**Two-arm laundry robot for homes: product brief**

**Who and why**
- Robotics teams teaching machines to sort and fold washing in real homes. An operator demonstrates the work, then the robot repeats it beside people.

**Volume and cost**
- 30 a year. Mid-priced: it must stay affordable for a pilot fleet. Processes and suppliers are open.

**The work**
- Pick up washing from 100 mm above the floor, and fold it on worktops 750 to 900 mm high.
- Over a worktop, with the hand pointing down, reach 400 mm beyond the front of the base.
- Change between its lowest and highest working heights in under 5 s.
- Each arm lifts 1.5 kg for a few seconds anywhere in its reach, and holds a 0.4 kg garment without time limit at 400 mm from the shoulder.
- Each hand opens at least 75 mm and holds a single ply of cloth, without soiling it.
- A close view of each hand, and an overview of the work.

**Moving about**
- Level indoor floors; 0.8 m/s in any direction without turning first.
- Base within 800 x 800 mm; handles no wider than 820 mm; height at most 1.4 m with the arms folded; mass at most 65 kg.
- 24 V on board; two hours of folding per charge.

**The operator**
- Stands behind, with screen, keyboard and handles 800 to 1,000 mm high.
- Demonstration arms clamp to two 30 mm round stubs.

**Safety**
- A stop button cuts drive power without software. From top speed the robot halts within 0.7 m, and nothing drops freely.
- Where the body closes on itself, gaps to ISO 13854: 25 mm for fingers, 50 mm for toes.
- The low covers bear an 800 N step.
- It stays upright with both arms stretched and fully loaded.

**Design reasoning**

## From basket to worktop

Height decides the layout. I start with an arm of 264 mm from shoulder to elbow, 245 mm on to the wrist with a 60 mm offset, and 250 mm from wrist to fingertips. The shoulder lets the upper arm drop 20° below level, so the tips reach 264 sin 20° + 245 + 250 = 585 mm below the shoulder. A basket at 100 mm therefore needs the shoulder at 685 mm or lower.

A 900 mm worktop with the hand pointing down puts the wrist at 1,150 mm. The wrist bends 90°, so it can stand at most 264 + 60 = 324 mm above the shoulder, which must then be at 826 mm or higher. No fixed height serves both.

| Choice | Taken | Alternative, and why it loses |
|---|---|---|
| Working height | Lift, 375 mm stroke | Fixed shoulder: needs at most 685 mm and at least 826 mm at once |
| Wheels | Four omni wheels, 360 mm out on the diagonals | Three at that radius: tipping edge 180 mm from the middle, against 255 mm. Two driven wheels and castors can't sidestep |
| Lift drive | Ball screw with motor brake | Belt: if it breaks, the carriage falls past the brake |
| Arm carrier | Two hollow cast wings | Milled from solid: a billet of about 29 kg for each |

The column leans 9° forward. The arms stand 375 sin 9° = 59 mm further forward at the top, over the worktop, than at the bottom.

## What 1.5 kg asks of each joint

With the load between the pads, the stretched arm is 746 mm long from the shoulder. The totals include the arm's own weight and are estimates to be tested.

| Axis | Load alone | Total | Rated / peak |
|---|---|---|---|
| J2 shoulder | 1.5 x 9.81 x 0.746 = 11 N m | 26 N m | 12 / 36 N m |
| J3 elbow | 7.1 N m | 14 N m | 12 / 36 N m |
| J4 wrist | 3.4 N m | 5.1 N m | 3 / 7 N m |

The brief allows a few seconds at this load, so I use peak torque and keep the actuators light. J1 turns about an upright axis and carries no weight in torque, but its bearing alone takes the arm's tilt, which its maker must confirm. J5 sees at most 1.5 x 9.81 x 0.16 = 2.4 N m from the load. J6 lies on the tool's axis.

The shoulder and the elbow are each held between two cheeks. The actuator's own bearing locates the joint, and the far cheek's stub floats in a ball bearing, so the two don't fight. Six M3 screws grip the output flange with 6 x 2,500 N x 0.15 x 13.5 mm = 30 N m. Two diamond pins clock the link and back the screws up.

## Holding one ply

One actuator turns a 20-tooth, module 1 pinion between two racks, so the fingers stay centred. At 0.8 N m on a 10 mm radius each finger presses with 40 N. Each closes 0.4 mm past the pads' touch, to grip a single ply. Stainless racks on a brass pinion run dry and leave neither grease nor rust on the washing.

## A lift that doesn't drop

Arms, loads, wings and carriage weigh under 200 N. The servo gives 0.64 x 2π / 0.010 x 0.9 = 360 N. A ball screw runs back under load, so the motor has a power-off brake: 1.3 N m against the 0.32 N m that 200 N puts on the screw.

Two 15 mm rails carry four blocks. The spine's web is milled flat for them, and pins align the right-hand rail. Brushes close all but the top 19 mm of the cover's slots.

## Rolling sideways, and being stepped on

Each wheel drive gives 5 N m, or 57 N at the 88 mm radius; together they push forward with 4 x 57 x cos 45° = 160 N. With 300 N on a wheel, the 14 mm shaft sees 300 x 23 / 269 = 26 MPa at its shoulder.

The 3 mm deck stands on four posts, and the front panel props its nose. Two milled ribs carry each skirt.

## Made thirty at a time

No injection mould or casting die pays at this volume.

| Pieces | Material | Process, and what it asks |
|---|---|---|
| Arm plates, most cheeks, barrels, carriage | 6061-T6 | Milled; pocket corners suit the cutter |
| Arm tubes, 45 and 40 mm square | 6063-T6 | Sawn, slotted and drilled; ends glued with a 0.3 mm bond allowance |
| Wings | A356 | Sand-cast: 3.5 mm walls, 1° draft, windows that let the core out; seats milled |
| Chassis, handlebar plates | 7075-T6 | Laser-cut flat and deburred; edging strips avoid tight bends |
| Deck, skirts, covers, column sides, one wrist cheek on each arm | 5052-H32 | Laser-cut and deburred, as raw edges cut fingers; bent where needed |
| Spine, 120 x 40 mm channel | 6061-T6 | Sawn, then web milled |
| Wheel shafts | C45 steel | Turned, key seats milled |
| Pinions; racks | Brass C360; stainless 303 | Hobbed; milled |
| Fingers, camera holders, caps, battery brackets, handlebar cores | PA12 | Laser-sintered; metal inserts carry the threads |
| Finger pads | NBR | Laser-cut; changed with their plates |

Actuators, wheels and their drives, rails, screw, battery, computer, screen, keyboard, cameras and safety relay are bought.

## Power across moving joints

Each arm's feed crosses the lift in its own 310 mm energy chain; the stroke needs 276 mm. One cable of power and CAN then runs from actuator to actuator. At the elbow it lies in a two-turn coil, which takes up 180°.

The stop button opens a safety relay, which drops two power relays in series. The lift's brake falls in, and a resistor across the motors slows the wheels and the sinking arms.

## Order of assembly and service

The screw's top bearing is pressed on first, with the bare screw on an anvil. Pressed on later, the force would pass through the thrust bearings. The 26 mm bearing then passes the nut block's 29 mm bore. The lift goes onto the chassis, followed by wheel drives, electronics, battery, handlebar, wings and arms. The handlebar top, column sides, hood, deck and skirts close last, so most of the wiring can be reached by taking them off.

## Checked against the brief

- **Floor pick-up:** met; tips reach 46 mm.
- **Worktop reach:** met; about 480 mm past the nose at 900 mm height, 505 mm at 750 mm.
- **Height change:** met; 375 mm at 100 mm/s takes 3.8 s.
- **1.5 kg anywhere:** not shown. The estimated torques stay under the motors' peaks, but how long J2 bears 26 / 12 = 2.2 times its rated torque is to be tested. The shoulder's drive cheek hangs on four M4 screws that grip 2 x 3,700 N x 0.15 x (12 + 23) mm = 39 N m, against 26. Three screws 20 mm apart would grip 22 N m and could slip. The shoulder's motor plate has four M3 screws, which grip 2 x 2,500 N x 0.15 x (23 + 12) mm = 26 N m and leave no margin: it needs dowels too.
- **0.4 kg held:** to be tested; I estimate 0.5 kg at 450 mm on rated torque.
- **Hand:** opening met, 84 mm; single ply and clean cloth to be tested.
- **Views:** met; a camera on each hand, one on the mast and a depth camera on the beam.
- **Speed:** met; 1.0 m/s in the slowest direction.
- **Size:** met; base 684 mm long and under 650 mm wide, handles 742 mm, height 1,267 mm.
- **Mass:** to be weighed; the working figure is 50 kg, and the pieces add up to about 57.5 kg.
- **Supply and charge:** 24 V met. Arms and computer draw 12.1 A, so 30 Ah lasts 2.5 h without the lift, which draws 4 A as it moves; to be tested.
- **Operator:** met; screen centred at 877 mm, keyboard at 925 mm, grips at 891 mm, 30 mm stubs.
- **Stop:** power cut without software, met; about 0.5 m from top speed and the arms' braked sinking, to be tested. Without power the hands may lose their load, which needs a trial; if they do, the grip needs a spring or a brake.
- **Gaps:** met for fingers at the ends of the lift's slots, with 30 mm, and between the lowered wings and the pedestal's sides, with (30 + 6) x cos 27° = 32 mm. Those sides end in a plain edge, as a folded trim would stand 12 mm proud and leave 20 mm at most. Met for toes, with 425 - 165 cos 9° - 200 = 62 mm under the beam's keel; a keel 12 mm longer would leave 50 mm and no margin. Were the lift's 12 mm rubber buffers squeezed flat, the wings would still have 27 mm and the toes 50 mm, but the slots' ends only 30 - 12 = 18 mm. For the fingers there the buffers may give by 5 mm at most, which is to be measured. Missed at the arms, which fold to a gap of 0.5 mm and can pinch a finger. The elbow needs a stop before it folds flat, at an angle to be worked out for 25 mm however the wrist bends. Shoulder, elbow and wrist each need a cover beside the hinge, where less than that is left.
- **800 N step:** not shown; estimated 160 MPa in the deck, against a typical yield of 193 but a guaranteed one of only about 160. A 4 mm deck would see 160 x (3 / 4)² = 90 MPa. That and the skirts, whose stress is still to be worked out, are then to be tested.
- **Upright when loaded:** missed under a push. Left alone it should stand, which is to be tested, but with the lift up and both arms loaded, about 100 N forward at the grips would lift the rear wheels. The wheels must stand further out, within the 800 mm square; how far has to be worked out for a push at the grips and a hard stop, and it costs room in doorways.
- **Cost:** not costed; it needs quotes and the buyer's ceiling.

Some further weak spots stay open. The arms and wheels have no holding brakes, so the arms sink without power and the base can roll on a slope; if the sinking can hurt, shoulder and elbow need brakes. A cable loop stands 435 mm left of the middle, so narrow doors need a trial, and perhaps a tighter loop. The main fuse carries up to 29.3 of its 30 A, though a fuse should run for long at about three quarters, 22.5 A: the drives' current must be capped, or the fuse, inlet and power relays made larger. The pinion's square bore and thin slivers in the battery brackets need checking on the first set.

One more must go. There is no contact bumper at the front, only a rounded nose: a pressure-sensitive edge round the base must open the stop circuit, and a safe speed beside people has to be worked out from the push that is left.

Seven changes aren't in the model that follows: the elbow's stop, the covers beside the hinges, the wheels further out, the pressure-sensitive edge, the motor plate's dowels, the thicker deck and the fuse's margin. All hold up its release, most because someone could be hurt.

design.py (build123d, millimetres) builds the pieces and their assembly, and ends with product, the parts list, where each made piece names the folder of its shop programs. Part 1 of 5:

FILE: design.py
"""Laundry robot: two six-axis arms on a lift, over a base with four omni wheels. x is its right, y its front."""

import functools
import math
from collections import defaultdict, namedtuple
from contextlib import contextmanager

from build123d import *


# ---- Pose: J1 to J6 in degrees from the folded arm, and each finger's way from shut
POSE = {"left": (-53, 66, 68, 42, -26, 0, 24), "right": (-20, 66, 54, 12, 0, 0, 24)}
ARM_RANGE = ((-180, 150), (0, 200), (0, 180), (-90, 90), (-90, 90), (-115, 115))

# ---- Screws and fits
PITCH = {2: 0.4, 3: 0.5, 4: 0.7, 5: 0.8, 6: 1}
CLEARANCE = {2: 2.4, 3: 3.4, 4: 4.5, 5: 5.5, 6: 6.6}  # ISO 273, medium
COUNTERBORE = {2: 4.4, 3: 6, 4: 8, 5: 10, 6: 11}
COARSE, COARSE_COUNTERBORE = {4: 4.8}, {4: 8.5}  # ISO 273, coarse: for screws far apart in a print
CAP_HEAD = {2: 3.8, 3: 5.5, 4: 7, 5: 8.5, 6: 10}  # ISO 4762
HEX_KEY = {2: 1.5, 3: 2.5, 4: 3, 5: 4, 6: 5}
SMALL_KEY = {3: 2, 4: 2.5, 5: 3, 6: 4}  # ISO 7380 and ISO 10642
SUNK_HEAD = 2.24  # ISO 10642, in diameters
INSERT_LENGTH = {3: 4, 4: 6, 5: 8}
CLINCH = {3: (4.2, 6.3, 1.5), 4: (5.4, 7.9, 2), 5: (6.4, 8.7, 2)}  # self-clinching nuts: hole, body, height
RIVET_NUT, LIMITER, LIMITER_FLANGE = 7, (9, 9.5), (13, 1.5)  # M5 rivet nut; M6 compression limiter
LEAD_IN, PRESS, SLIP, SHAFT_PRESS = 0.5, 0.02, 0.02, 0.01  # the middles of N7, of H7 or g6, and of k6
THIN_BEARING = (20, 32, 7)  # 6804: bore, outside, width
ELBOW_BEARING = (40, 50, 6)  # 6708
PIN, PIN_LENGTH = 3, 8  # ISO 2338
DIAMOND_LAND, DIAMOND_WIDTH, PIN_LEAD = 1, 2.6, 0.3
THRUST_BEARING = (12, 28, 8)  # 7001
TOP_BEARING = (10, 26, 8)  # 6000

# ---- Actuators
MOTOR_D, LARGE_LENGTH, SMALL_LENGTH = 57, 54, 45
MOTOR_SEAT = 57.1
FLANGE_D, FLANGE_RISE, FLANGE_PASS = 35, 1, 36
FLANGE_CIRCLE, CASE_CIRCLE = 27, 50  # six M3 on each
PILOT_D, PILOT_PLAY, PILOT_LENGTH = 12, 0.04, 2
SOCKET_RADIUS, SOCKET_FROM_BACK, SOCKET_ASIDE, SOCKET_BAY = 19, 20, 4, (17, 22)  # two XT30 (2+2) at the rim
ARM_PLUG, PLUG_END = (5.2, 20.2), 44

# ---- Arm: x ahead, y to the left, z up, as it lies folded
STUB_D, CLAMP_GAP = 30, 0.5
DOWEL, FOOT_PINS = 5, (-15, 15)
FOOT, FOOT_HEIGHT, FOOT_FLOOR, FOOT_BOLTS, CLAMP_HEIGHT = 66, 32, 25, 52, 21
SHOULDER_OUT, SHOULDER_UP = 20, 46
UPPER_ARM, FOREARM, ELBOW_OFFSET, WRIST, ROLL_FLANGE, FINGER_TIP = 264, 245, 60, 70, 30, 180
UPPER_TUBE, FORE_TUBE, TUBE_WALL, TUBE_CORNER = 45, 40, 1.5, 4
JOINT_R, PLATE_END, COLLAR = 30, 48, (30, 38)
LARGE_FACE, SMALL_FACE, WEB = -30.5, -22, 3
RIGHT_CHEEK, LEFT_CHEEK, ELBOW_COVER = (-39, -34), (32, 38), 1
IDLER_FACE, ELBOW_FACE, ELBOW_CHEEK = 31.5, 34, (34.5, 40)
OVERRUN, ROLL_STOP = 3, 19.4  # J1 and J6 meet their stops this far past their ranges; the radius of J6's stop pin
BOND_GAP = 0.3  # drawn tube keeps its bore within 0.2, and epoxy fills the rest
UPPER_PLATE_SCREWS = [(34, -22.5), (34, 22.5), (43, -11), (43, 11)]
FORE_PLATE_SCREWS = [(34, -20), (34, 20), (43, -8), (43, 8)]
YOKE_TOP, YOKE_SCREWS = 12, [(-23, 8), (-12, 8), (12, 8), (23, 8)]
ELBOW_OUTLINE = [(27, 24, 3), (20, 31, 6.5), (20, 82, 2), (-8, 82, 5)]
ELBOW_STEP = 34
ELBOW_POCKET = [(-17.5, 36.5, 3.5), (1.5, 36.5, 3.5), (1.5, 72, 3.5), (-8.5, 72, 3.5)]
ROOT_SCREWS = [(x, ELBOW_OFFSET + z) for x in (7, 15) for z in (-13, 13)]
ELBOW_COVER_SCREWS = [(20, -9), (0, -22), (-20, -9), (15, 37), (-3, 76)]
ROOT_COVER_SCREWS = [(y, ELBOW_OFFSET + z) for y in (-5, 5) for z in (-15.5, 15.5)]
ELBOW_CHANNEL, ELBOW_CABLE, CABLE_HOLE = ((12, 5), (-3, 52)), (11, ELBOW_OFFSET), 12
COIL_ROOM, COIL_INLET, CABLE_WAY, CABLE_DEPTH = 36, ((43, 0), (15, 10)), 8, 4.5
UPPER_CABLE_HOLE, FORE_CABLE_HOLE = -60, 180
STRIP_MIDDLE, STRIP_LENGTH, STRIP_HEIGHT, STRIP_SCREWS = 108, 116, 15, (66, 24)
BARREL_D, YAW_FACE, YAW_BACK, YAW_HALF, YAW_SEAM, YAW_WALL_TOP, CAN_TOP, YAW_SOCKETS = 60.5, 36, 32, 26, 58, 68, 90, 90
WRIST_CHEEK_SCREWS = [(36, 48), (36, 38), (44, 43)]
CAN_SCREWS = [(-15, 63), (15, 63)]
BRIDGE, BRIDGE_AT, BUMPER_WIDTH = 8, (42, -31), 32
ADAPTER, GRIP_FACE, RIB_TOP, RIB_HALF = (33, 39.5), 85, 36, 11
CARRIER_SCREWS = (12, 65)
GEAR_MODULE, PINION_TEETH, BACKLASH, PINION, SQUARE = 1, 20, 0.08, (90.5, 97.5), 7
RACK_X, RACK_BACK, RACK_ENDS, RACK_GAPS = (91, 97), 16, (-51, 29), range(-15, 3)
RACK_SCREWS, RACK_PLAY = [(94, 18), (94, 25)], 0.3
GUIDE_BAR, FINGER_STROKE = (101, 105), 42
SLIDER_LENGTH, SLIDER_TOP, SLIDER_MIDDLE, SLIDER_SCREWS = 29, 115, 15, (10, 15)  # MGN9C
GUIDE_SCREWS = [(y, 0) for y in (-60, -20, 20, 60)]  # MGN9 rail, every second hole
PAD_THICKNESS, PAD_SQUEEZE = 1.5, 0.4
LIGHT_WINDOW, LIGHT_FROM_BACK = (7, 10), 7
CAMERA, CAMERA_DEPTH, CAMERA_SCREWS, CAMERA_BOX = 32, 16, 22, 38
HOLDER_SCREWS, HOLDER_EARS = [(46, -6), (46, 6)], [(80, -17), (80, 17)]
BARREL_HOLES, PAD_PLATE, PAD_SCREWS = (58, (-60, -78)), 2, [(151, 0), (165, 0)]
STAY_FOOT, STAY_LEAD, STAY_SCREWS = 4, 7, [(17.5, 0), (24.5, 0)]  # from the middle of the plugs
ARM_LEAD, CLIP_WALL, CLIP_REACH, CLIP_TURN = 5.4, 0.8, 7.5, 30
BOOT, BOOT_LEAD, CAMERA_CABLE = (14, 15), 7.5, 3  # the boot is short, so that its lead can bend past the wrist's cheek at the ends of J5 and J6
WRIST_CAMERA = Pos(64, 0, 67) * Rot(0, 115, 0)

# ---- Base
WHEEL_R, WHEEL_OUT, WHEEL_WIDTH, ROLLER_PAIRS = 88, 360, 46, 9
LARGE_ROLLER, SMALL_ROLLER, ROLLER_PIN = (22, 30), (14, 22), 5  # radius, length
HUB_COVER_D, HUB_CIRCLE = 96, 74
AXLE_BLOCK, AXLE_FLANGE, AXLE_ENDS, INNER_SEAT = 60, 18, (245, 325), 272  # along the axle from the base's middle
AXLE_BOLTS = [(x, r) for x in (-23, 23) for r in (272, 296)]
DRIVE_PILOT, DRIVE_BOLTS, DRIVE_LENGTH = 38.1, 47.14, 110  # NEMA 23 face
SHAFT_END_D, SHAFT_ENDS, SHAFT_THREAD, KEY, KEY_DEPTH, KEY_SEATS = 14, (220, 368), 258, (5, 18), 3, (232, 352)  # DIN 6885
CHASSIS_UNDER, CHASSIS_TOP, DECK_TOP = 118, 124, 200
BASE_HALF, TAIL, NOSE, NOSE_BEND, NOSE_DROOP, FRONT_PANEL = 130, -324, 350, 260, 9, 290
NOSE_R, NOSE_FLANGE = 6, 18
THIN_SHEET, SHEET, THICK_SHEET = 1.5, 2, 3
SKIRT = Pos(BASE_HALF + 2, 0, DECK_TOP) * Rot(0, 30, 0)  # x runs down the slope
SKIRT_OUTLINE = [(0, TAIL, 2), (16, TAIL, 4), (160, 45, 30), (28, NOSE, 4), (18, NOSE, 2), (0, NOSE_BEND)]
SKIRT_SCREWS = [(26, -262), (134, 8), (132, 84), (30, 315)]
INSERT_OUTLINE, INSERT_WINDOW = [(62, -190, 4), (134, 42, 20), (62, 190, 12)], [(78, -100, 1.5), (119, 41, 6), (78, 138, 1.5)]
INSERT_SCREWS = [(71, -125), (70, -10), (70, 100), (106, -22), (106, 86)]
BUMPER_PLATE, SKIRT_RIB, SKIRT_RIBS_AT, SKIRT_BOLTS, SKIRT_FOOT = 10, 10, (-90, 90), (28, 80), (144, 174)
SKIRT_REST, REST_GAP = (-260, -240), 0.3  # under a foot the skirt's ends come down on the battery bracket and the front panel
DECK_POSTS = [(x, y) for x in (-105, 105) for y in (5, 235)]
PANEL_SCREWS = [(x, 14) for x in (-90, 0, 90)]
MAIN_SWITCH, CHARGE_SOCKET, MAIN_FUSE, GAUGE, GAUGE_SCREWS, SPARE_SCREW = (-10, 54), (-22, 22), (85, 50), (-75, 52), 62, (112, 50)
BATTERY, BATTERY_Y = (190, 124, 170), -200
BATTERY_BOLTS, BATTERY_SILL = [(110, -40), (110, 40)], 140
BATTERY_PAD, BATTERY_GAP, BATTERY_LIP = (100, 10, 8), 5.5, 13  # squeezed 31 %, the foam holds a pack 2 mm over or under size
HOOD_HALF, HOOD_RIDGE, HOOD_FRONT_Z = 127, (91, -203, 425), 440
HOOD_SCREWS = [(-221, 287), (-182, 287), (-143, 287), (-214, 352), (-143, 352), (-280, 260), (-198, 410)]
HOOD_TIE = (-150, 406)
BOARD, BOARD_AT, BOARD_HOLES, SPACER = (170, 130), (0, 205), [(x, y) for x in (-80, 0, 80) for y in (-60, 60)], 8
SAFETY_RELAY, RELAY_AT, DIN_RAIL, DIN_SCREWS = (82, 85, 22.5), (-16, 52), (35, 7.5, 26), [(0, -7), (0, 7)]  # EN 60715 rail
OUTLET_Y = -32
OUTLETS = {"left arm": ("J3", -70, "ARM_L"), "front left": ("J5", -52, "WHEEL_FL"), "rear left": ("J6", -38, "WHEEL_RL"), "lift": ("J9", -18, "LIFT"),
           "rear right": ("J8", 2, "WHEEL_RR"), "front right": ("J7", 16, "WHEEL_FR"), "right arm": ("J4", 36, "ARM_R"), "converter": ("J2", 62, "PC")}
RELAY_PINS = ["RUN", "SENSE", "S11", "S21", "S12", "S22", "S33", "GND", "GND", "GND", "COIL3", "COIL2", "COIL1", "S34", "CONTROL", "CONTROL"]
RESISTOR_AT, RESISTOR_SCREWS = (-118, 150), [(-10, -9), (10, 9)]
CONVERTER_AT, ADAPTER_AT, ADAPTER_HEIGHT, UNIT_SCREWS, CHASSIS_PORT = (56, 62), (-56, 62), 24, [(0, -42), (0, 42)], (0, 50)

# ---- Column: y from its back, z along the lift
LEAN, TAPER, COLUMN_DEPTH, COLUMN_HALF, COLUMN_TOP, CAP = 9, 3, 94, 131, 920, 6
COLUMN = Pos(0, -131, CHASSIS_TOP) * Rot(-LEAN, 0, 0)
SIDE = Pos(COLUMN_HALF, 0, 0) * Rot(0, -TAPER, 0)
CORNER_R, SIDE_EDGES, KNEE, TOE = 10, (16, 80), 395, 224
REAR_SEAM_SCREWS, FRONT_SEAM_SCREWS, CAP_SCREW = [(25, s) for s in (100, 330, 560, 780)], [(70, s) for s in (430, 610, 790)], [(47, 800)]
SPINE, SPINE_WALL, SPINE_TOP, SKIM = (120, 40), 6, 782, (100, 0.5)  # the web is milled flat for rails and shelves in one set-up
WEB_FACE = SHEET + SPINE_WALL - SKIM[1]
GUSSET, GUSSET_TIE, GUSSET_BOLTS, GUSSET_SCREWS = 12, (113, 18), (16, 40, 112), [(17, 40), (33, 40), (17, 100), (33, 100)]
RAIL_X, RAIL_WIDTH, RAIL_ENDS, RAIL_SCREWS, RAIL_PINS = 36, 15, (232, 768), range(260, 741, 60), (260, 500, 740)  # M4 at 60
CARRIAGE, CARRIAGE_Y, BLOCKS_AT, BLOCK_SCREWS = (403, 548), (WEB_FACE + 24, WEB_FACE + 32), (423, 528), 26
NUT_MIDDLE, SCREW_Y, SCREW_LEAD = 488, 61, 10
LIFT_RANGE, FINGER_ROOM = (-165, 210), 30
RIB, RIB_SLOT, RIB_SCREWS, RIB_FRONT = 10, 11.6, (438, 464, 512, 538), 420
NUT_BLOCK, NUT_BLOCK_SCREWS, NUT_BOLTS = (472, 504), (41, 16), 27  # SFU1610
MOTOR_PLATE, THRUST_PLATE, TOP_PLATE = (143, 155), (206, 226), (770, SPINE_TOP)
SHELF_SCREWS, COVER_SCREWS, SERVO_BOLTS, RETAINER_SCREWS = (-42, 0, 42), (-20, 20), 49.5, 30
BUFFER, BUFFER_AT, SENSORS_AT, SENSOR_WAY = 12, (13, 34.5), (250, 746), (18, 20)
GUARD_HALF, GUARD_FOOT, GUARD_DEPTH, COVER_HALF, COVER_ENDS = 85, 150, 50, 56.5, (80, 818)
LOOP_Y, LOOP_ENDS, LOOP_SCREWS = (14, 70), (542, 520), [(58, 492), (58, 503)]  # the cable chain's fixed and moving end
CHAIN, CHAIN_LENGTH, CHAIN_FOOT, CHAIN_SCREWS = (16, 12), 310, 3, [(0, -17), (0, -28)]  # the stroke needs 276; two links are spare
BEAM_PLATE = (100, 110)
WING_BOLTS, WING_DOWEL, KEEL_BOLTS = [(16, 472), (62, 472), (16, 578), (62, 578)], [(40, 566)], [(0, 345), (0, 415)]

# ---- Beam
ARM_X, ARM_Y, ARM_Z, BEAM_TOP, BEAM_UNDER, KEEL_END = 320, 288, 668, 705, 550, 425
WING_ROOT, WING_TIP, WING_BEVEL, TIP_BOLTS = (104, 104), (192, 242), (24, 15), (48, 22)
WING_UNDERSIDE, WING_WALL, WING_SEAT, WING_PARTING, DRAFT = [(80, BEAM_UNDER), (283, 654)], 3.5, 5.5, 595, 1
STUB_ENDS, STUB_WALL = (208, 321), 2
WING_PINS = (220, 235)
TOWER, TOWER_TOP, TOWER_SCREWS = (84, 138, 172), 815, [(-26, 156), (26, 156)]
DEPTH_CAMERA, DEPTH_CAMERA_SCREWS, DEPTH_CAMERA_Z = (90, 25, 25), [(-12, -8), (12, -8)], 815

# ---- Cap and camera post
STOP_AT, PANEL_HOLE, SMALL_PANEL_HOLE = (0, 26), 22.3, 12.2  # IEC 60947-5-1
POST, POST_LENGTH = Pos(0, 73, COLUMN_TOP + CAP + 8) * Rot(-15, 0, 0), 290
POST_FOOT_SCREWS, POST_FLANGE, POST_NUTS = [(x, y) for x in (-23.5, 23.5) for y in (64, 80)], 5, (14, 272)
HEAD_CAMERA = Pos(0, -9, 324) * Rot(-100, 0, 0)
WIRELESS_AT = (-60, 50)

# ---- Handlebar and console
STEM, STEM_SECTION, STEM_WALL, STEM_CORNER, STEM_END, STEM_LEAN = (0, -282, 840), (100, 60), 2, 6, -345, 32
STEM_FRAME = Pos(STEM) * Rot(STEM_LEAN, 0, 0)
STEM_FOOT_SCREWS, CRADLE_SCREWS = [(y, z) for y in (-15, 15) for z in (-270, -330)], [(-12, -170), (-12, -220)]
STEM_BOLTS, SCREEN_BOLTS = [(38, s) for s in (340, 400, 455, 478)], [(x, s) for x in (-20, 20) for s in (590, 630)]
BAR_UNDER, BAR_CORE, BAR_TUBES = 865, (869, 913), 891
EAR_Y, EAR_SCREWS, EAR_BOLTS = -286, [(-15, -20), (15, -20)], [(68, -20), (68, 20)]
BAR_END, BAR_BACK, BAR_NOSE, BAR_UNDERCUT = 362, -472, -195, 36
BAR_FRONT = [(BAR_END, -347), (40, BAR_NOSE)]
BAR_REAR = [(66, -386), (92, -322), (92, -282), (262, -368), (231, -445), (286, BAR_BACK), (BAR_END, BAR_BACK)]
GRIP, GRIP_LENGTH, GRIP_D, GRIP_TUBE, GRIP_PINS = (159, -390), 173, 32, (25, 216), 99
GRIP_SWEEP = 22
LEADER_X, LEADER_ENDS, LEADER_PIN = 321, (-540, -425), -445
BAR_SCREWS = [(345, -405), (55, -250), (190, -318), (268, -448), (40, -376)]
BAR_BOLTS, BAR_WALL = [(16, -376), (120, -283), (250, -353)], 3
EDGING, EDGE_SCREWS, END_CAP_LIP = (58, 11), [(23, 884), (23, 896)], 8
TOGGLE_AT, RESET_AT = (0, -224), (24, -238)
KEYBOARD, KEYBOARD_FRAME = (367, 117, 8), Pos(0, -311, 925) * Rot(7, 0, 0)
CLAMP_ALONG, CLAMP_WIDTH = -36, 32
SCREEN, SCREEN_FRAME, VESA = (326, 200, 9), Pos(0, -103, 877) * Rot(32, 0, 0), 75
COMPUTER, COMPUTER_FRAME, COMPUTER_MOUNT = (286, 55, 220), Pos(0, -241, 592) * Rot(20, 0, 0), 50
PORTS = {"left camera": (-122, 20), "head camera": (-122, 80), "wireless": (-92, 80), "bus": (-80, -60),
         "right camera": (122, 20), "depth camera": (122, -20), "screen": (92, 80), "supply": (80, -60)}
TIE_MOUNT, TIE_HEIGHT = 19, 5

# ---- Sockets of the bought units: width, height and depth by plug, and their places
SOCKETS = {"Mini-Fit 2x2": (10, 10, 9), "Mini-Fit 2": (6, 10, 9), "JST XH 8": (22.5, 6, 5), "JST XH 2": (7.5, 6, 5), "JST PH 2": (6, 5, 4.5), "JST GH 4": (7, 4.5, 4),
           "XT30": (10.5, 5.5, 6), "USB-A": (12.5, 5, 12), "USB-C": (8.5, 3, 6.5), "barrel": (6, 6, 9.5), "pluggable 3.81 16": (63, 12, 7)}
SERVO_SUPPLY, SERVO_INPUTS, BATTERY_SOCKET, SCREEN_SOCKET, DEPTH_SOCKET = -88, -60, (-45, 85), (60, 4.5), (11, 0)
CONVERTER_SOCKET, CAN_SOCKET, ADAPTER_SOCKET, BOX_SOCKETS = 16, 17, -18, 16
PORT_PLUGS = {**dict.fromkeys(PORTS, "USB-A"), "screen": "USB-C", "supply": "barrel"}


# ======== Sketches and features ========
# A feature runs along "x", "y" or "z" from a to b; its sketch is in the other two coordinates, in their order.

HERE = Location()
SKETCH_PLANE = {"x": Plane.YZ, "y": Plane.XZ, "z": Plane.XY}
X, Y, Z = Vector(1, 0, 0), Vector(0, 1, 0), Vector(0, 0, 1)
WAY = {"x": X, "y": Y, "z": Z}
Drilling = namedtuple("Drilling", "kind at along size depth sink tag")
PIECES, SHAPES, DRILLINGS, drawing = {}, {}, {}, []


def point(frame, *p):
    return (frame * Pos(*p)).position


def heading(frame, way):
    return point(frame, way) - frame.position


def spot(axis, a, p):
    return SKETCH_PLANE[axis].from_local_coords(tuple(p)) + WAY[axis] * a


def seen_from(frame, *p):
    """A point in the x and y of a frame."""
    return tuple(point(frame.inverse(), *p))[:2]


def level(frame, x, y, height):
    """The z at which a line of a leaning frame reaches that height."""
    return (height - point(frame, x, y, 0).Z) / heading(frame, Z).Z


def polar(r, angle):
    return r * math.cos(math.radians(angle)), r * math.sin(math.radians(angle))


def circle_of(d, count=6, start=30):
    return [polar(d / 2, start + 360 * k / count) for k in range(count)]


def corners(w, h=None, at=(0, 0)):
    return [(at[0] + i * w / 2, at[1] + j * (h or w) / 2) for i, j in ((-1, -1), (1, -1), (1, 1), (-1, 1))]


def both_sides(points):
    return [*points, *((-p[0], *p[1:]) for p in reversed(points) if p[0])]


def inset(points, wall):
    """The corners of an anticlockwise polygon, moved in by a wall."""
    inward = [Z.cross(Vector(b) - Vector(a)).normalized() for a, b in zip(points, [*points[1:], points[0]])]
    return [tuple(Vector(p) + (a + b) * wall / (1 + a.dot(b)))[:2] for p, a, b in zip(points, [inward[-1], *inward], inward)]


def rim(points):
    """The edges round a polygon; a third number rounds that corner."""
    stations = []
    for before, p, after in zip([points[-1], *points], points, [*points[1:], points[0]]):
        v = Vector(p[:2])
        if len(p) == 2 or not p[2]:
            stations.append([v])
            continue
        a, b = (Vector(before[:2]) - v).normalized(), (Vector(after[:2]) - v).normalized()
        half = math.acos(a.dot(b)) / 2
        reach = p[2] / math.tan(half)
        stations.append([v + a * reach, v + (a + b).normalized() * (p[2] / math.sin(half) - p[2]), v + b * reach])
    edges = []
    for here, following in zip(stations, [*stations[1:], stations[0]]):
        if len(here) == 3:
            edges.append(Edge.make_three_point_arc(*here))
        if (following[0] - here[-1]).length > 1e-6:
            edges.append(Edge.make_line(here[-1], following[0]))
    return edges


def outline(points, r=0):
    return Face(Wire(rim([p if len(p) == 3 else (*p, r) for p in points])))


def span(u0, u1, v0, v1, r=0):
    return outline([(u0, v0), (u1, v0), (u1, v1), (u0, v1)], r)


def rectangle(w, h=None, r=0, at=(0, 0)):
    return outline(corners(w, h, at), r)


def disc(d, at=(0, 0)):
    return Pos(*at) * Face(Wire.make_circle(d / 2))


def annulus(outside, inside, at=(0, 0)):
    return disc(outside, at) - disc(inside, at)


def hexagon(across_flats):
    return outline(circle_of(across_flats / math.cos(math.pi / 6), start=0))


def slot(a, b, width):
    a, b = Vector(a), Vector(b)
    on = (b - a).normalized() * width / 2
    off = Z.cross(on)
    return Face(Wire([Edge.make_line(a - off, b - off), Edge.make_three_point_arc(b - off, b + on, b + off),
                      Edge.make_line(b + off, a + off), Edge.make_three_point_arc(a + off, a - on, a - off)]))


def arc_slot(r, a, b, width):
    """A slot along a circle about the origin, anticlockwise from angle a to angle b."""
    sides = [Edge.make_three_point_arc(*(polar(r + off, angle) for angle in (a, (a + b) / 2, b))) for off in (-width / 2, width / 2)]
    ends = [Edge.make_three_point_arc(polar(r - width / 2, angle), Vector(polar(r, angle)) + polar(width / 2, angle + on), polar(r + width / 2, angle))
            for angle, on in ((a, -90), (b, 90))]
    return Face(Wire([*sides, *ends]))


def lobe(r, points):
    """An eye about the origin, with tangents to the first and the last of points that run anticlockwise."""
    first, last = (math.degrees(math.atan2(p[1], p[0]) + turn * math.acos(r / math.hypot(*p[:2]))) for p, turn in ((points[0], -1), (points[-1], 1)))
    eye = Edge.make_three_point_arc(polar(r, last), polar(r, last + (first - last) % 360 / 2), polar(r, first))
    return Face(Wire([*rim([polar(r, first), *points, polar(r, last)])[:-1], eye]))


def pad(sketch, axis, a, b, frame=HERE, mode=Mode.ADD):
    place = frame * Pos(WAY[axis] * a) * SKETCH_PLANE[axis].location
    faces = [place * face for face in (sketch if isinstance(sketch, list) else sketch.faces())]
    extrude(faces, amount=abs(b - a), dir=heading(frame, WAY[axis] * math.copysign(1, b - a)), mode=mode)


def pocket(sketch, axis, a, b, frame=HERE):
    pad(sketch, axis, a, b, frame, Mode.SUBTRACT)


def turned(profile, axis="z", at=(0, 0), mode=Mode.ADD):
    """A revolve of (diameter, place along the axis) corners."""
    place = Plane(spot(axis, 0, at), z_dir=WAY[axis]).location
    revolve(place * Plane.XZ.location * outline([(d / 2, *rest) for d, *rest in profile]), Axis(place.position, WAY[axis]), mode=mode)


def spigot(d, axis, root, tip, at=(0, 0)):
    back = math.copysign(LEAD_IN, root - tip)
    turned([(0, root), (d, root), (d, tip + back), (d - 2 * LEAD_IN, tip), (0, tip)], axis, at)


def seat(d, axis, mouth, floor, at=(0, 0)):
    inward = math.copysign(LEAD_IN, floor - mouth)
    turned([(0, mouth), (d + 2 * LEAD_IN, mouth), (d, mouth + inward), (d, floor), (0, floor)], axis, at, Mode.SUBTRACT)


def tap_drill(size):
    return round(size - PITCH[size] + 0.001, 1)


def drill_depth(hole):
    """How far the full diameter of the drill goes: three pitches past a blind thread, and a little past a reamer."""
    return hole.depth + (0.8 if hole.kind == "pinned" else 3 * PITCH[hole.size])


def bore_of(hole):
    if hole.kind == "clinch":
        return CLINCH[hole.size][0]
    if hole.kind in ("clear", "countersunk"):
        return CLEARANCE[hole.size]
    if hole.kind == "coarse":
        return COARSE[hole.size]
    return {"insert": hole.size + 1, "rivet nut": RIVET_NUT, "sleeved": LIMITER[0]}.get(hole.kind, hole.size)


def cut_holes(holes):
    kind, _, _, size, depth, sink, _ = holes[0]
    if kind in ("tapped", "pinned"):
        core, floor = tap_drill(size) if kind == "tapped" else round(size - 0.2, 1), drill_depth(holes[0])
        steps = [(size, 0), (size, depth), (core, depth), (core, floor), (0, floor + 0.3 * core)]
    elif kind == "countersunk":
        steps = [(SUNK_HEAD * size, 0), (CLEARANCE[size], (SUNK_HEAD * size - CLEARANCE[size]) / 2), (CLEARANCE[size], depth), (0, depth)]
    else:
        d, mouth = bore_of(holes[0]), LIMITER_FLANGE[0] + 0.6 if kind == "sleeved" else (COARSE_COUNTERBORE if kind == "coarse" else COUNTERBORE).get(size)
        steps = [*([(mouth, 0), (mouth, sink)] if sink else []), (d, sink), (d, depth), (0, depth)]
    tool = Solid.revolve(Plane.XZ.location * outline([(0, 0), *((d / 2, z) for d, z in steps)]), 360, Axis.Z)
    add([Plane(h.at, z_dir=h.along).location * tool for h in holes], mode=Mode.SUBTRACT)


def holes(kind, size, points, axis, a, b, tag="", sink=0, frame=HERE):
    """Holes for screws of one size: clear, coarse or sleeved (counterbored by sink), countersunk, tapped (through), insert, clinch, rivet nut; or plain, flat-bottomed, reamed and pinned (blind) ones."""
    along = heading(frame, WAY[axis] * math.copysign(1, b - a))
    new = [Drilling(kind, point(frame, spot(axis, a, p)), along, size, abs(b - a), sink, tag) for p in points]
    drawing[-1] += new
    cut_holes(new)


def bend(panel, a, b, angle, thickness, radius=None):
    """Bends a sheet up along its edge from a to b, with the sheet on the right; gives the frame of the flange, x along the edge."""
    run = Vector(b) - Vector(a)
    edge = panel * Pos(*a) * Rot(0, 0, math.degrees(math.atan2(run.Y, run.X)))
    pivot = thickness + (radius or thickness) if angle > 0 else -(radius or thickness)
    revolve(edge * Plane.XZ.location * span(0, run.length, 0, thickness), Axis(point(edge, 0, 0, pivot), heading(edge, X * angle)), abs(angle))
    return edge * Pos(0, 0, pivot) * Rot(angle, 0, 0) * Pos(0, 0, -pivot)


def creases(shape):
    normals = defaultdict(list)
    for face in shape.faces():
        for edge in face.edges():
            normals[edge].append(face.normal_at(edge @ 0.5))
    return [edge for edge, sides in normals.items() if sides[0].get_angle(sides[-1]) > 20]


def other_hand(make):
    shape = make.__wrapped__()
    drawing[-1][:] = [h._replace(at=Vector(-h.at.X, h.at.Y, h.at.Z), along=Vector(-h.along.X, h.along.Y, h.along.Z)) for h in drawing[-1]]
    with BuildPart() as p:
        add(shape)
        mirror(about=Plane.YZ, mode=Mode.REPLACE)
    return p.part


def numbers(v):
    return [round(c, 5) for c in v]


def thread(d, pitch, a, b, male=True):
    return {"male": male, "d": d, "pitch": pitch, "from": [0, 0, a], "to": [0, 0, b]}


def piece(name, **facts):
    """Enters a piece in the list of pieces, with its tapped holes once it is drawn."""
    def enter(draw):
        @functools.cache
        def make():
            drawing.append([])
            shape = draw()
            DRILLINGS[name] = drawing.pop()
            tapped = [{"male": False, "d": h.size, "pitch": PITCH[h.size], "from": numbers(h.at), "to": numbers(h.at + h.along * h.depth)}
                      for h in DRILLINGS[name] if h.kind.startswith("tapped")]
            if tapped:
                PIECES[name]["threads"] = facts.get("threads", []) + tapped
            return shape

        make.__wrapped__, make.title = draw, name
        PIECES[name] = dict(facts) if "bought" in facts else {"folder": name.lower().replace(" ", "_"), **facts}
        SHAPES[name] = make
        return make
    return enter


BLACK_ALLOY = dict(material="aluminium 6061-T6", finish="black anodised")
BLACK_PROFILE = dict(material="aluminium 6063-T6", finish="black anodised")
STRONG_ALLOY = dict(material="aluminium 7075-T6", finish="aluminium")
BARE_ALLOY = dict(material="aluminium 6061-T6", finish="aluminium")
BLACK_SHEET = dict(material="aluminium 5052-H32", finish="#26272b paint")
BRIGHT_SHEET = dict(material="aluminium 5052-H32", finish="aluminium")
BLACK_PRINT = dict(material="PA12", finish="#222326 plastic")
BLUE_PRINT = dict(material="PA12", finish="#1e90e0 plastic")
ORANGE_PRINT = dict(material="PA12", finish="#ff6414 plastic")
STEEL = dict(material="steel", finish="steel")
BLACK_UNIT = dict(material="aluminium", finish="#1d1e21 paint")
BLACK_PLASTIC = dict(material="ABS", finish="black plastic")


# ======== Arm ========

FLANGE_SIX, FLANGE_THREE = circle_of(FLANGE_CIRCLE), circle_of(FLANGE_CIRCLE, 3)
CASE_SIX, CASE_THREE = circle_of(CASE_CIRCLE), circle_of(CASE_CIRCLE, 3)
ROLL_FLANGE_SIX, ROLL_CASE_THREE = circle_of(FLANGE_CIRCLE, start=0), circle_of(CASE_CIRCLE, 3, 0)
YAW_CASE_THREE = circle_of(CASE_CIRCLE, 3, YAW_SOCKETS + 30)
FLANGE_PINS = circle_of(FLANGE_CIRCLE, 2, 0)  # two diamond pins clock each link and back up its screws' grip
PINION_R = GEAR_MODULE * PINION_TEETH / 2
GUIDE_END = SLIDER_MIDDLE + SLIDER_LENGTH / 2 + FINGER_STROKE
CLAMP_POCKETS = [rectangle(38, 13, 4.5, (0, side * 24)) for side in (-1, 1)]
RADIAL = [Rot(45 + 90 * k, 0, 0) for k in range(4)]
ROLL_STAY, GRIP_STAY = (Pos(face - SMALL_LENGTH + SOCKET_FROM_BACK, 0, -RIB_TOP) * Rot(180, 0, 0) for face in (ROLL_FLANGE - FLANGE_RISE, GRIP_FACE))
PAD_OUTLINE = [(FINGER_TIP - 40, -14.5), (FINGER_TIP, -4.5), (FINGER_TIP, 4.5), (FINGER_TIP - 40, 14.5)]


def output_boss(axis, root, face):
    """The boss that bears on an actuator's flange, and its pilot."""
    pad(disc(FLANGE_D), axis, root, face)
    spigot(PILOT_D - PILOT_PLAY, axis, face, face + math.copysign(PILOT_LENGTH, face - root))


@piece("Arm foot", **BLACK_ALLOY)
def make_arm_foot():
    with BuildPart() as p:
        pad(rectangle(FOOT, r=4), "z", CLAMP_GAP, FOOT_HEIGHT)
        seat(MOTOR_SEAT, "z", FOOT_HEIGHT, FOOT_FLOOR)
        pocket(span(-9, 9, -FOOT, FOOT), "z", 16.5, FOOT_HEIGHT)  # cable way under the actuator
        pocket(disc(STUB_D), "x", -FOOT, FOOT)
        pocket(CLAMP_POCKETS, "z", 0, 14)
        holes("clear", 5, corners(FOOT_BOLTS), "z", FOOT_HEIGHT, CLAMP_GAP, "clamp")
        holes("clear", 3, [q for q in circle_of(CASE_CIRCLE, start=0) if abs(q[1]) > 1], "z", CLAMP_GAP, FOOT_FLOOR, "case", sink=19.5)
    return p.part


@piece("Foot clamp", **BLACK_ALLOY)
def make_foot_clamp():
    with BuildPart() as p:
        pad(rectangle(FOOT, r=4), "z", -CLAMP_HEIGHT, -CLAMP_GAP)
        pocket(disc(STUB_D), "x", -FOOT, FOOT)
        pocket(CLAMP_POCKETS, "z", 0, 4 - CLAMP_HEIGHT)
        holes("tapped", 5, corners(FOOT_BOLTS), "z", -CLAMP_GAP, -15)
        holes("reamed", DOWEL - PRESS, [(x, 0) for x in FOOT_PINS], "z", -CLAMP_GAP, -CLAMP_HEIGHT)
    return p.part


@piece("Shoulder base", **BLACK_ALLOY)
def make_shoulder_base():
    with BuildPart() as p:
        pad(span(-30, 30, RIGHT_CHEEK[1], LEFT_CHEEK[0], 2), "z", 4, YOKE_TOP)
        pad(disc(MOTOR_D + 2), "z", 0, 4)
        spigot(PILOT_D - PILOT_PLAY, "z", 0, -PILOT_LENGTH)
        low, high = ARM_RANGE[0]
        pocket(arc_slot(CASE_CIRCLE / 2, 1 - high - OVERRUN, OVERRUN - low - 1, 6.4), "z", 0, 4.5)  # its ends meet a screw head on J1's case
        holes("pinned", PIN - PRESS, FLANGE_PINS, "z", 0, PIN_LENGTH / 2)
        pocket(disc(18), "z", YOKE_TOP, 2)
        holes("clear", 3, FLANGE_SIX, "z", YOKE_TOP, 0, "flange", sink=5)
        holes("tapped", 4, YOKE_SCREWS, "y", RIGHT_CHEEK[1], RIGHT_CHEEK[1] + 12.5)
        holes("tapped", 4, YOKE_SCREWS, "y", LEFT_CHEEK[0], LEFT_CHEEK[0] - 12.5)
    return p.part


def shoulder_cheek(outer, inner):
    pad(lobe(23, [(-48, -32, 3), (-48, -43, 2), (8, -43, 3)]), "y", outer, inner)
    holes("clear", 4, [(x - SHOULDER_OUT, z - SHOULDER_UP) for x, z in YOKE_SCREWS], "y", outer, inner, "base")


def idler_stub(bearing, root, face):
    """g6: it slides into the bearing by hand and floats there, as the actuator alone locates the joint."""
    spigot(bearing[0] - SLIP, "y", root, face - bearing[2] + LEAD_IN)


def drive_boss(root, face):
    output_boss("y", root, face)
    holes("pinned", PIN - PRESS, FLANGE_PINS, "y", face, face - PIN_LENGTH / 2)


@piece("Shoulder drive cheek", **BLACK_ALLOY)
def make_shoulder_drive_cheek():
    with BuildPart() as p:
        shoulder_cheek(*RIGHT_CHEEK)
        drive_boss(RIGHT_CHEEK[1], LARGE_FACE - FLANGE_RISE)
        holes("clear", 3, FLANGE_SIX, "y", RIGHT_CHEEK[0], LARGE_FACE - FLANGE_RISE, "flange", sink=3.5)
    return p.part


@piece("Shoulder idler cheek", **BLACK_ALLOY)
def make_shoulder_idler_cheek():
    with BuildPart() as p:
        shoulder_cheek(LEFT_CHEEK[0] + 5, LEFT_CHEEK[0])
        idler_stub(THIN_BEARING, LEFT_CHEEK[0], IDLER_FACE)
        pocket(disc(15), "y", 0, LEFT_CHEEK[0] + 3)
    return p.part


def joint_plate(tube, outer, floor, bore, lightened=False):
    """A plate on a tube's side, with the seat for one end of an actuator."""
    inner = math.copysign(tube / 2, outer)
    pad(lobe(JOINT_R, [(PLATE_END, -tube / 2 - 4, 2), (PLATE_END, tube / 2 + 4, 2)]), "y", inner, outer)
    seat(MOTOR_SEAT, "y", inner, floor)
    pocket(disc(bore), "y", inner, outer)
    if lightened:
        pocket(span(30.5, 38.5, -17.5, 17.5, 3.5), "y", inner, outer - math.copysign(2, outer))


@piece("Motor plate", **BLACK_ALLOY)
def make_motor_plate():
    with BuildPart() as p:
        joint_plate(UPPER_TUBE, LARGE_FACE - WEB, LARGE_FACE, FLANGE_PASS, lightened=True)
        holes("countersunk", 3, CASE_SIX, "y", LARGE_FACE - WEB, LARGE_FACE, "case")
        holes("clear", 3, UPPER_PLATE_SCREWS, "y", LARGE_FACE - WEB, -UPPER_TUBE / 2, "tube", sink=6)
    return p.part


@piece("Bearing plate", **BLACK_ALLOY)
def make_bearing_plate():
    with BuildPart() as p:
        joint_plate(UPPER_TUBE, IDLER_FACE, LARGE_FACE + LARGE_LENGTH + 0.1, 29, lightened=True)
        seat(THIN_BEARING[1] - PRESS, "y", IDLER_FACE, IDLER_FACE - THIN_BEARING[2])  # N7 for a 6804 bearing
        pocket(annulus(54, 39), "y", UPPER_TUBE / 2, IDLER_FACE - 2)
        holes("clear", 3, UPPER_PLATE_SCREWS, "y", IDLER_FACE, UPPER_TUBE / 2, "tube", sink=4)
    return p.part


@piece("Elbow bearing plate", **BLACK_ALLOY)
def make_elbow_bearing_plate():
    floor = ELBOW_FACE - ELBOW_BEARING[2]
    with BuildPart() as p:
        joint_plate(UPPER_TUBE, ELBOW_FACE, LARGE_FACE + LARGE_LENGTH + 0.1, 47.5)
        seat(ELBOW_BEARING[1] - PRESS, "y", ELBOW_FACE, floor)  # N7 for a 6708 bearing
        pocket(slot(*COIL_INLET, CABLE_WAY), "y", UPPER_TUBE / 2, floor)  # the lead passes between actuator and bearing
        holes("clear", 3, UPPER_PLATE_SCREWS, "y", ELBOW_FACE, UPPER_TUBE / 2, "tube", sink=6.5)
    return p.part


@piece("Wrist motor plate", **BLACK_ALLOY)
def make_wrist_motor_plate():
    with BuildPart() as p:
        joint_plate(FORE_TUBE, SMALL_FACE - WEB, SMALL_FACE, FLANGE_PASS)
        holes("countersunk", 3, CASE_THREE, "y", SMALL_FACE - WEB, SMALL_FACE, "case")
        holes("countersunk", 3, FORE_PLATE_SCREWS, "y", SMALL_FACE - WEB, -FORE_TUBE / 2, "tube")
    return p.part


@piece("Wrist back plate", **BLACK_ALLOY)
def make_wrist_back_plate():
    with BuildPart() as p:
        joint_plate(FORE_TUBE, WEB - SMALL_FACE, SMALL_FACE + SMALL_LENGTH + 0.1, 20)
        holes("countersunk", 3, FORE_PLATE_SCREWS, "y", WEB - SMALL_FACE, FORE_TUBE / 2, "tube")
    return p.part


def tube_end(tube, screws):
    inside, window = tube - 2 * TUBE_WALL - BOND_GAP, tube - 14
    with BuildPart() as p:
        pad(rectangle(tube, tube + 8, 1), "x", *COLLAR)
        pad(rectangle(inside, r=3), "x", COLLAR[1], PLATE_END)
        pocket(rectangle(window, tube - 10, 4.5), "x", COLLAR[0], PLATE_END)  # cable way
        if tube == UPPER_TUBE:
            pocket(span(0, tube, -CABLE_WAY / 2, CABLE_WAY / 2), "x", COLLAR[1], PLATE_END)
        for side in (-1, 1):
            holes("tapped", 3, screws[:2], "y", side * tube / 2, side * (tube / 2 - 8))
            holes("tapped through", 3, screws[2:], "y", side * inside / 2, side * window / 2)
    return p.part


@piece("Upper arm end", **BLACK_ALLOY)
def make_upper_arm_end():
    return tube_end(UPPER_TUBE, UPPER_PLATE_SCREWS)


@piece("Forearm end", **BLACK_ALLOY)
def make_forearm_end():
    return tube_end(FORE_TUBE, FORE_PLATE_SCREWS)


def square_tube(size, a, b, height=0):
    pad(rectangle(size, r=TUBE_CORNER, at=(0, height)), "x", a, b)
    pocket(rectangle(size - 2 * TUBE_WALL, r=TUBE_CORNER - TUBE_WALL, at=(0, height)), "x", a, b)


@piece("Upper arm tube", **BLACK_PROFILE)
def make_upper_arm_tube():
    half = UPPER_TUBE / 2
    with BuildPart() as p:
        square_tube(UPPER_TUBE, COLLAR[1] - UPPER_ARM, -COLLAR[1])
        for side in (-1, 1):
            holes("clear", 3, [(at, z) for x, z in UPPER_PLATE_SCREWS[2:] for at in (-x, x - UPPER_ARM)], "y", side * half, side * (half - TUBE_WALL))
        holes("plain", CABLE_HOLE, [(UPPER_CABLE_HOLE, 0)], "y", half, half - TUBE_WALL)
        pocket(slot((-UPPER_ARM, 0), (COIL_INLET[0][0] - UPPER_ARM, 0), CABLE_WAY), "y", 0, half)  # cable way
    return p.part


@piece("Forearm tube", **BLACK_PROFILE)
def make_forearm_tube():
    half, middle = FORE_TUBE / 2, (STRIP_MIDDLE, ELBOW_OFFSET)
    with BuildPart() as p:
        square_tube(FORE_TUBE, TUBE_WALL, FOREARM - COLLAR[1], ELBOW_OFFSET)
        pocket(rectangle(STRIP_LENGTH, STRIP_HEIGHT, 2.5, middle), "y", -half, half)
        for side in (-1, 1):
            wall = side * half, side * (half - TUBE_WALL)
            holes("clear", 3, ROOT_SCREWS + [(FOREARM - x, ELBOW_OFFSET + z) for x, z in FORE_PLATE_SCREWS[2:]], "y", *wall)
            holes("clear", 2, corners(*STRIP_SCREWS, middle), "y", *wall, "strip")
        holes("plain", CABLE_HOLE, [ELBOW_CABLE, (FORE_CABLE_HOLE, ELBOW_OFFSET)], "y", half, half - TUBE_WALL)
    return p.part


@piece("Forearm strip", material="acrylic", finish="#dfe6f2 plastic")
def make_forearm_strip():
    # An opal window with no lamp behind it
    with BuildPart() as p:
        half, lug = STRIP_LENGTH / 2 + 2, STRIP_SCREWS[0] / 2 + 4
        pad(outline(both_sides([(lug, -15.5), (half, -10), (half, 10), (lug, 15.5)]), 2), "z", -4.5, 0)
        pad(rectangle(STRIP_LENGTH - 0.3, STRIP_HEIGHT - 0.3, 2.5), "z", 0, TUBE_WALL)
        pocket(rectangle(STRIP_LENGTH, STRIP_HEIGHT + 2, 4.5), "z", -4.5, -1.5)
        holes("tapped through", 2, corners(*STRIP_SCREWS), "z", 0, -4.5)
    return p.part


@piece("Forearm root", **BLACK_ALLOY)
def make_forearm_root():
    inside, middle = FORE_TUBE - 2 * TUBE_WALL - BOND_GAP, (0, ELBOW_OFFSET)
    with BuildPart() as p:
        pad(rectangle(inside, r=3, at=middle), "x", TUBE_WALL, 20)
        pocket(rectangle(31, 19, 4.5, middle), "x", TUBE_WALL, 20)  # cable way
        holes("plain", CABLE_HOLE, [ELBOW_CABLE], "y", inside / 2, 10)
        holes("tapped", 2, ROOT_COVER_SCREWS, "x", TUBE_WALL, TUBE_WALL + 5.5)
        for side in (-1, 1):
            holes("tapped", 3, ROOT_SCREWS, "y", side * inside / 2, side * (inside / 2 - 9))
    return p.part


@piece("Forearm cover", material="aluminium 5052-H32", finish=BLACK_ALLOY["finish"])
def make_forearm_cover():
    with BuildPart() as p:
        pad(span(0.2 - FORE_TUBE / 2, FORE_TUBE / 2 - 0.2, ELBOW_STEP, ELBOW_OFFSET + FORE_TUBE / 2, 1), "x", 0, TUBE_WALL)
        pocket(slot((-10, ELBOW_OFFSET + 11), (10, ELBOW_OFFSET + 11), 1.6), "x", 0, TUBE_WALL)
        holes("clear", 2, ROOT_COVER_SCREWS, "x", 0, TUBE_WALL, "root")
    return p.part


def elbow_cheek(outer, inner, floor):
    tube = math.copysign(FORE_TUBE / 2, outer)
    pad(lobe(JOINT_R, ELBOW_OUTLINE), "y", outer, tube)
    pocket(span(-40, 40, -40, ELBOW_STEP), "y", inner, tube)
    pocket(outline(ELBOW_POCKET), "y", floor, tube)
    holes("clear", 3, ROOT_SCREWS, "y", outer, tube, "root", sink=abs(outer - tube) - 11)


@piece("Elbow drive cheek", **BLACK_ALLOY)
def make_elbow_drive_cheek():
    with BuildPart() as p:
        elbow_cheek(*RIGHT_CHEEK, RIGHT_CHEEK[0] + 2.5)
        pocket(annulus(2 * JOINT_R - 5, FLANGE_D), "y", RIGHT_CHEEK[0] + 2.5, RIGHT_CHEEK[1])
        pocket(span(-6, 17.5, 52.5, 67.5, 3.5), "y", RIGHT_CHEEK[0] + 2.5, -FORE_TUBE / 2)
        drive_boss(RIGHT_CHEEK[1], LARGE_FACE - FLANGE_RISE)
        holes("clear", 3, FLANGE_SIX, "y", RIGHT_CHEEK[0], LARGE_FACE - FLANGE_RISE, "flange", sink=3.5)
    return p.part

@piece("Elbow idler cheek", **BLACK_ALLOY)
def make_elbow_idler_cheek():
    with BuildPart() as p:
        inner, outer = ELBOW_CHEEK
        elbow_cheek(outer, inner, inner - 1)
        idler_stub(ELBOW_BEARING, inner, ELBOW_FACE)
        pocket([disc(COIL_ROOM), disc(CABLE_HOLE - 1, ELBOW_CABLE)], "y", 0, outer)  # the lead crosses the elbow as a coil of two turns
        pocket(slot(*ELBOW_CHANNEL, CABLE_WAY), "y", outer - CABLE_DEPTH, outer)
        pocket(slot(ELBOW_CHANNEL[1], ELBOW_CABLE, CABLE_WAY), "y", outer - CABLE_DEPTH, outer)
        holes("tapped through", 3, ELBOW_COVER_SCREWS[:3], "y", outer, inner)
        holes("tapped", 3, ELBOW_COVER_SCREWS[3:], "y", outer, inner - 1)
    return p.part


@piece("Elbow cover", material="aluminium 5052-H32", finish=BLACK_ALLOY["finish"])
def make_elbow_cover():
    with BuildPart() as p:
        pad(lobe(JOINT_R, ELBOW_OUTLINE), "y", 0, ELBOW_COVER)
        holes("clear", 3, ELBOW_COVER_SCREWS, "y", ELBOW_COVER, 0, "cheek")
    return p.part


def wrist_cheek(outer, top_screw="housing"):
    inner = math.copysign(YAW_HALF, outer)
    pad(lobe(18, [(27, -18, 5), (37, -35.5, 2), (46.5, -35.5, 2), (46.5, -27, 2), (38, -18, 5), (38, 20, 5), (50, 34, 3), (50, 53, 2), (31, 53, 2), (28, 19, 5)]), "y", outer, inner)
    holes("clear", 3, WRIST_CHEEK_SCREWS[:1], "y", outer, inner, top_screw)
    holes("clear", 3, WRIST_CHEEK_SCREWS[1:], "y", outer, inner, "housing")
    holes("clear", 3, [BRIDGE_AT], "y", outer, inner, "bridge")


@piece("Wrist drive cheek", **BLACK_ALLOY)
def make_wrist_drive_cheek():
    with BuildPart() as p:
        wrist_cheek(-YAW_HALF - 5)
        drive_boss(-YAW_HALF, SMALL_FACE - FLANGE_RISE)
        holes("clear", 3, FLANGE_THREE, "y", -YAW_HALF - 5, SMALL_FACE - FLANGE_RISE, "flange", sink=3)
    return p.part


@piece("Wrist cable cheek", material="aluminium 5052-H32", finish=BLACK_ALLOY["finish"])
def make_wrist_cable_cheek():
    with BuildPart() as p:
        wrist_cheek(YAW_HALF + THICK_SHEET, "clip")
    return p.part


@piece("Wrist bridge", **BLACK_ALLOY)
def make_wrist_bridge():
    with BuildPart() as p:
        pad(rectangle(BRIDGE, at=BRIDGE_AT), "y", -YAW_HALF, YAW_HALF)
        for side in (-1, 1):
            holes("tapped", 3, [BRIDGE_AT], "y", side * YAW_HALF, side * (YAW_HALF - 7))
    return p.part


@piece("Wrist bumper", **BLUE_PRINT)
def make_wrist_bumper():
    across = -BUMPER_WIDTH / 2, BUMPER_WIDTH / 2
    with BuildPart() as p:
        pad(outline([(35, -25), (48, -25), (55, -33), (55, -43), (49, -51), (35, -51)], 2), "y", *across)
        pocket(disc(MOTOR_D + 1, (UPPER_ARM - FOREARM, -ELBOW_OFFSET)), "y", *across)  # folded, the arm rests here on the shoulder's actuator
        pocket(rectangle(BRIDGE + 0.3, at=BRIDGE_AT), "y", *across)
    return p.part


@piece("Yaw housing", **BLACK_ALLOY)
def make_yaw_housing():
    axis, under = (WRIST, 0), YAW_FACE - WEB
    with BuildPart() as p:
        pad(disc(BARREL_D, axis), "z", under, YAW_SEAM)
        pad(span(YAW_BACK, WRIST, -YAW_HALF, YAW_HALF), "z", under, YAW_SEAM)
        fillet([e for e in p.edges().filter_by(Axis.Z) if YAW_BACK + 1 < e.center().X < WRIST], 6.5)
        pad(span(YAW_BACK, YAW_BACK + 4, -YAW_HALF, YAW_HALF), "z", YAW_SEAM, YAW_WALL_TOP)
        seat(MOTOR_SEAT, "z", YAW_SEAM, YAW_FACE, axis)
        pocket(disc(FLANGE_PASS, axis), "z", under, YAW_FACE)
        bay, sill = SOCKET_BAY[0] / 2, YAW_FACE + SMALL_LENGTH - SOCKET_FROM_BACK - SOCKET_BAY[1] / 2
        pocket(span(20, 50, -bay, bay), "z", sill, YAW_SEAM, Pos(*axis) * Rot(0, 0, YAW_SOCKETS))  # for the plugs
        holes("countersunk", 3, YAW_CASE_THREE, "z", under, YAW_FACE, "case", frame=Pos(*axis))
        holes("clear", 3, CAN_SCREWS, "x", YAW_BACK, YAW_BACK + 4, "can")
        for side in (-1, 1):
            holes("tapped", 3, WRIST_CHEEK_SCREWS, "y", side * YAW_HALF, side * (YAW_HALF - 6.5))
    return p.part


@piece("Yaw can", **BLACK_PRINT)
def make_yaw_can():
    back, roof = YAW_BACK + 4 - WRIST, YAW_FACE + SMALL_LENGTH
    with BuildPart() as p:
        turned([(0, YAW_SEAM + 0.3), (BARREL_D, YAW_SEAM + 0.3), (BARREL_D, CAN_TOP, 1.5), (0, CAN_TOP)])
        pad(span(back, -15, -20, 20, 1), "z", YAW_SEAM + 0.3, YAW_WALL_TOP)
        seat(MOTOR_D + 0.5, "z", YAW_SEAM + 0.3, roof)
        pocket(disc(40), "z", roof, CAN_TOP - 2.5)
        pocket(span(20, 40, -SOCKET_BAY[0] / 2, SOCKET_BAY[0] / 2), "z", YAW_SEAM, roof - SOCKET_FROM_BACK + SOCKET_BAY[1] / 2, Rot(0, 0, YAW_SOCKETS))
        holes("clear", 3, YAW_CASE_THREE, "z", CAN_TOP, roof, "case")
        holes("insert", 3, CAN_SCREWS, "x", back, back + 5.5)
    return p.part


@piece("Roll barrel", **BLACK_ALLOY)
def make_roll_barrel():
    face, top, flange = ROLL_FLANGE - FLANGE_RISE, YAW_FACE - WEB - 0.5, YAW_FACE - FLANGE_RISE
    with BuildPart() as p:
        pad(lobe(BARREL_D / 2, [(18, top), (-18, top)]), "x", -18, face + WEB)
        pad(span(-RIB_HALF, RIB_HALF, -RIB_TOP, 0, 1), "x", -18, face + WEB)
        fillet([e for e in p.edges().filter_by(Axis.X) if -BARREL_D / 2 < e.center().Z < -20], 6.5)
        output_boss("z", top, flange)
        seat(MOTOR_SEAT, "x", -18, face)
        pocket(disc(FLANGE_PASS), "x", face, face + WEB)
        pocket(slot((-30, 0), (0, 0), 35), "z", -BARREL_D, 0)  # for the plugs, and for the driver that reaches the flange screws
        holes("clear", 3, FLANGE_SIX, "z", 23, flange, "flange", sink=8.5)
        holes("pinned", PIN - PRESS, FLANGE_PINS, "z", flange, flange - PIN_LENGTH / 2)
        pocket(rectangle(*LIGHT_WINDOW, 2.2, (face - SMALL_LENGTH + LIGHT_FROM_BACK, 0)), "y", 0, BARREL_D)  # shows the actuator's status light
        swing = ARM_RANGE[5][1] + OVERRUN - 1
        pocket(arc_slot(ROLL_STOP, 90 - swing, 90 + swing, PIN + 0.7), "x", face, face + WEB)  # its ends meet the adapter's stop pin
        holes("countersunk", 3, ROLL_CASE_THREE, "x", face + WEB, face, "case")
        holes("tapped", 3, STAY_SCREWS, "z", 0, -4.8, frame=ROLL_STAY)
    return p.part


@piece("Roll adapter", **BLACK_ALLOY)
def make_roll_adapter():
    with BuildPart() as p:
        spigot(MOTOR_D, "x", *ADAPTER)
        output_boss("x", ADAPTER[0], ROLL_FLANGE)
        holes("clear", 3, ROLL_FLANGE_SIX, "x", ADAPTER[1], ROLL_FLANGE, "flange", sink=4.5)
        holes("plain", 8.5, [polar(22.5, 90 * k + aside) for k in (0, 2, 3) for aside in (-16, 16)], "x", *ADAPTER[::-1])
        holes("reamed", PIN - PRESS, circle_of(FLANGE_CIRCLE, 2, 90), "x", ROLL_FLANGE, ADAPTER[1], "flange pin")
        holes("reamed", PIN - PRESS, [(0, ROLL_STOP)], "x", *ADAPTER, "stop pin")
        for turn in RADIAL:
            holes("tapped", 3, [(sum(ADAPTER) / 2, 0)], "z", MOTOR_D / 2, MOTOR_D / 2 - 8, frame=turn)
    return p.part


@piece("Gripper barrel", **BLACK_ALLOY)
def make_gripper_barrel():
    front, flat = GRIP_FACE + WEB, BARREL_D / 2 - 0.3
    with BuildPart() as p:
        pad(disc(BARREL_D), "x", ADAPTER[0], front)
        pad(rectangle(2 * RIB_HALF, 2 * RIB_TOP, 1), "x", ADAPTER[0], front)
        fillet([e for e in p.edges().filter_by(Axis.X) if 20 < abs(e.center().Z) < BARREL_D / 2], 6.5)
        for turn in RADIAL:
            pocket(span(-10, 10, flat, flat + 2), "x", ADAPTER[0], front, turn)
        seat(MOTOR_SEAT, "x", ADAPTER[0], GRIP_FACE)
        pocket(disc(FLANGE_PASS), "x", GRIP_FACE, front)
        pocket(rectangle(SOCKET_BAY[1] + 1, SOCKET_BAY[0] + 1, 3.5, (GRIP_FACE - SMALL_LENGTH + SOCKET_FROM_BACK, 0)), "z", -RIB_TOP, 0)
        pocket(rectangle(*LIGHT_WINDOW, 2.2, (GRIP_FACE - SMALL_LENGTH + LIGHT_FROM_BACK, 0)), "y", -BARREL_D, BARREL_D)  # shows the actuator's status light
        holes("countersunk", 3, ROLL_CASE_THREE, "x", front, GRIP_FACE, "case")
        holes("tapped", 3, corners(*CARRIER_SCREWS), "x", front, front - 8)
        holes("tapped through", 3, HOLDER_SCREWS, "z", RIB_TOP, 27)
        for turn in RADIAL:
            holes("clear", 3, [(sum(ADAPTER) / 2, 0)], "z", flat, 28, "adapter", frame=turn)
        for turn in BARREL_HOLES[1]:
            holes("plain", 2.5, [(BARREL_HOLES[0], 0)], "z", BARREL_D / 2, 28, frame=Rot(turn, 0, 0))
        holes("tapped", 3, STAY_SCREWS, "z", 0, -4.8, frame=GRIP_STAY)
    return p.part


@piece("Lead stay", **BLACK_PRINT)
def make_lead_stay():
    # The leads are tied to its saddle just behind their plugs: it takes the loop's pull, bend and twist, and the plugs can't back out
    face = ARM_LEAD / 2
    with BuildPart() as p:
        pad(span(9, 27.8, -RIB_HALF, RIB_HALF, 3), "z", 0, STAY_FOOT)
        pad(outline([(face, -5, 1), (10.5, -5, 1), (10.5, STAY_FOOT), (face, STAY_FOOT, 2)]), "y", -6.5, 6.5)
        pocket(span(6, 7.8, -1.6, 1.6), "y", -RIB_HALF, RIB_HALF)  # for a 2.5 mm cable tie
        holes("clear", 3, STAY_SCREWS, "z", STAY_FOOT, 0, "barrel")
    return p.part


@piece("Pinion hub", **STRONG_ALLOY)
def make_pinion_hub():
    flange = GRIP_FACE + FLANGE_RISE
    with BuildPart() as p:
        output_boss("x", PINION[0], flange)
        pad(rectangle(SQUARE - 0.04, r=1), "x", PINION[0], PINION[1] - 0.2)
        holes("countersunk", 3, ROLL_FLANGE_SIX[::2], "x", PINION[0], flange, "flange")
        holes("tapped", 3, [(0, 0)], "x", PINION[1] - 0.2, PINION[1] - 8.2)
    return p.part
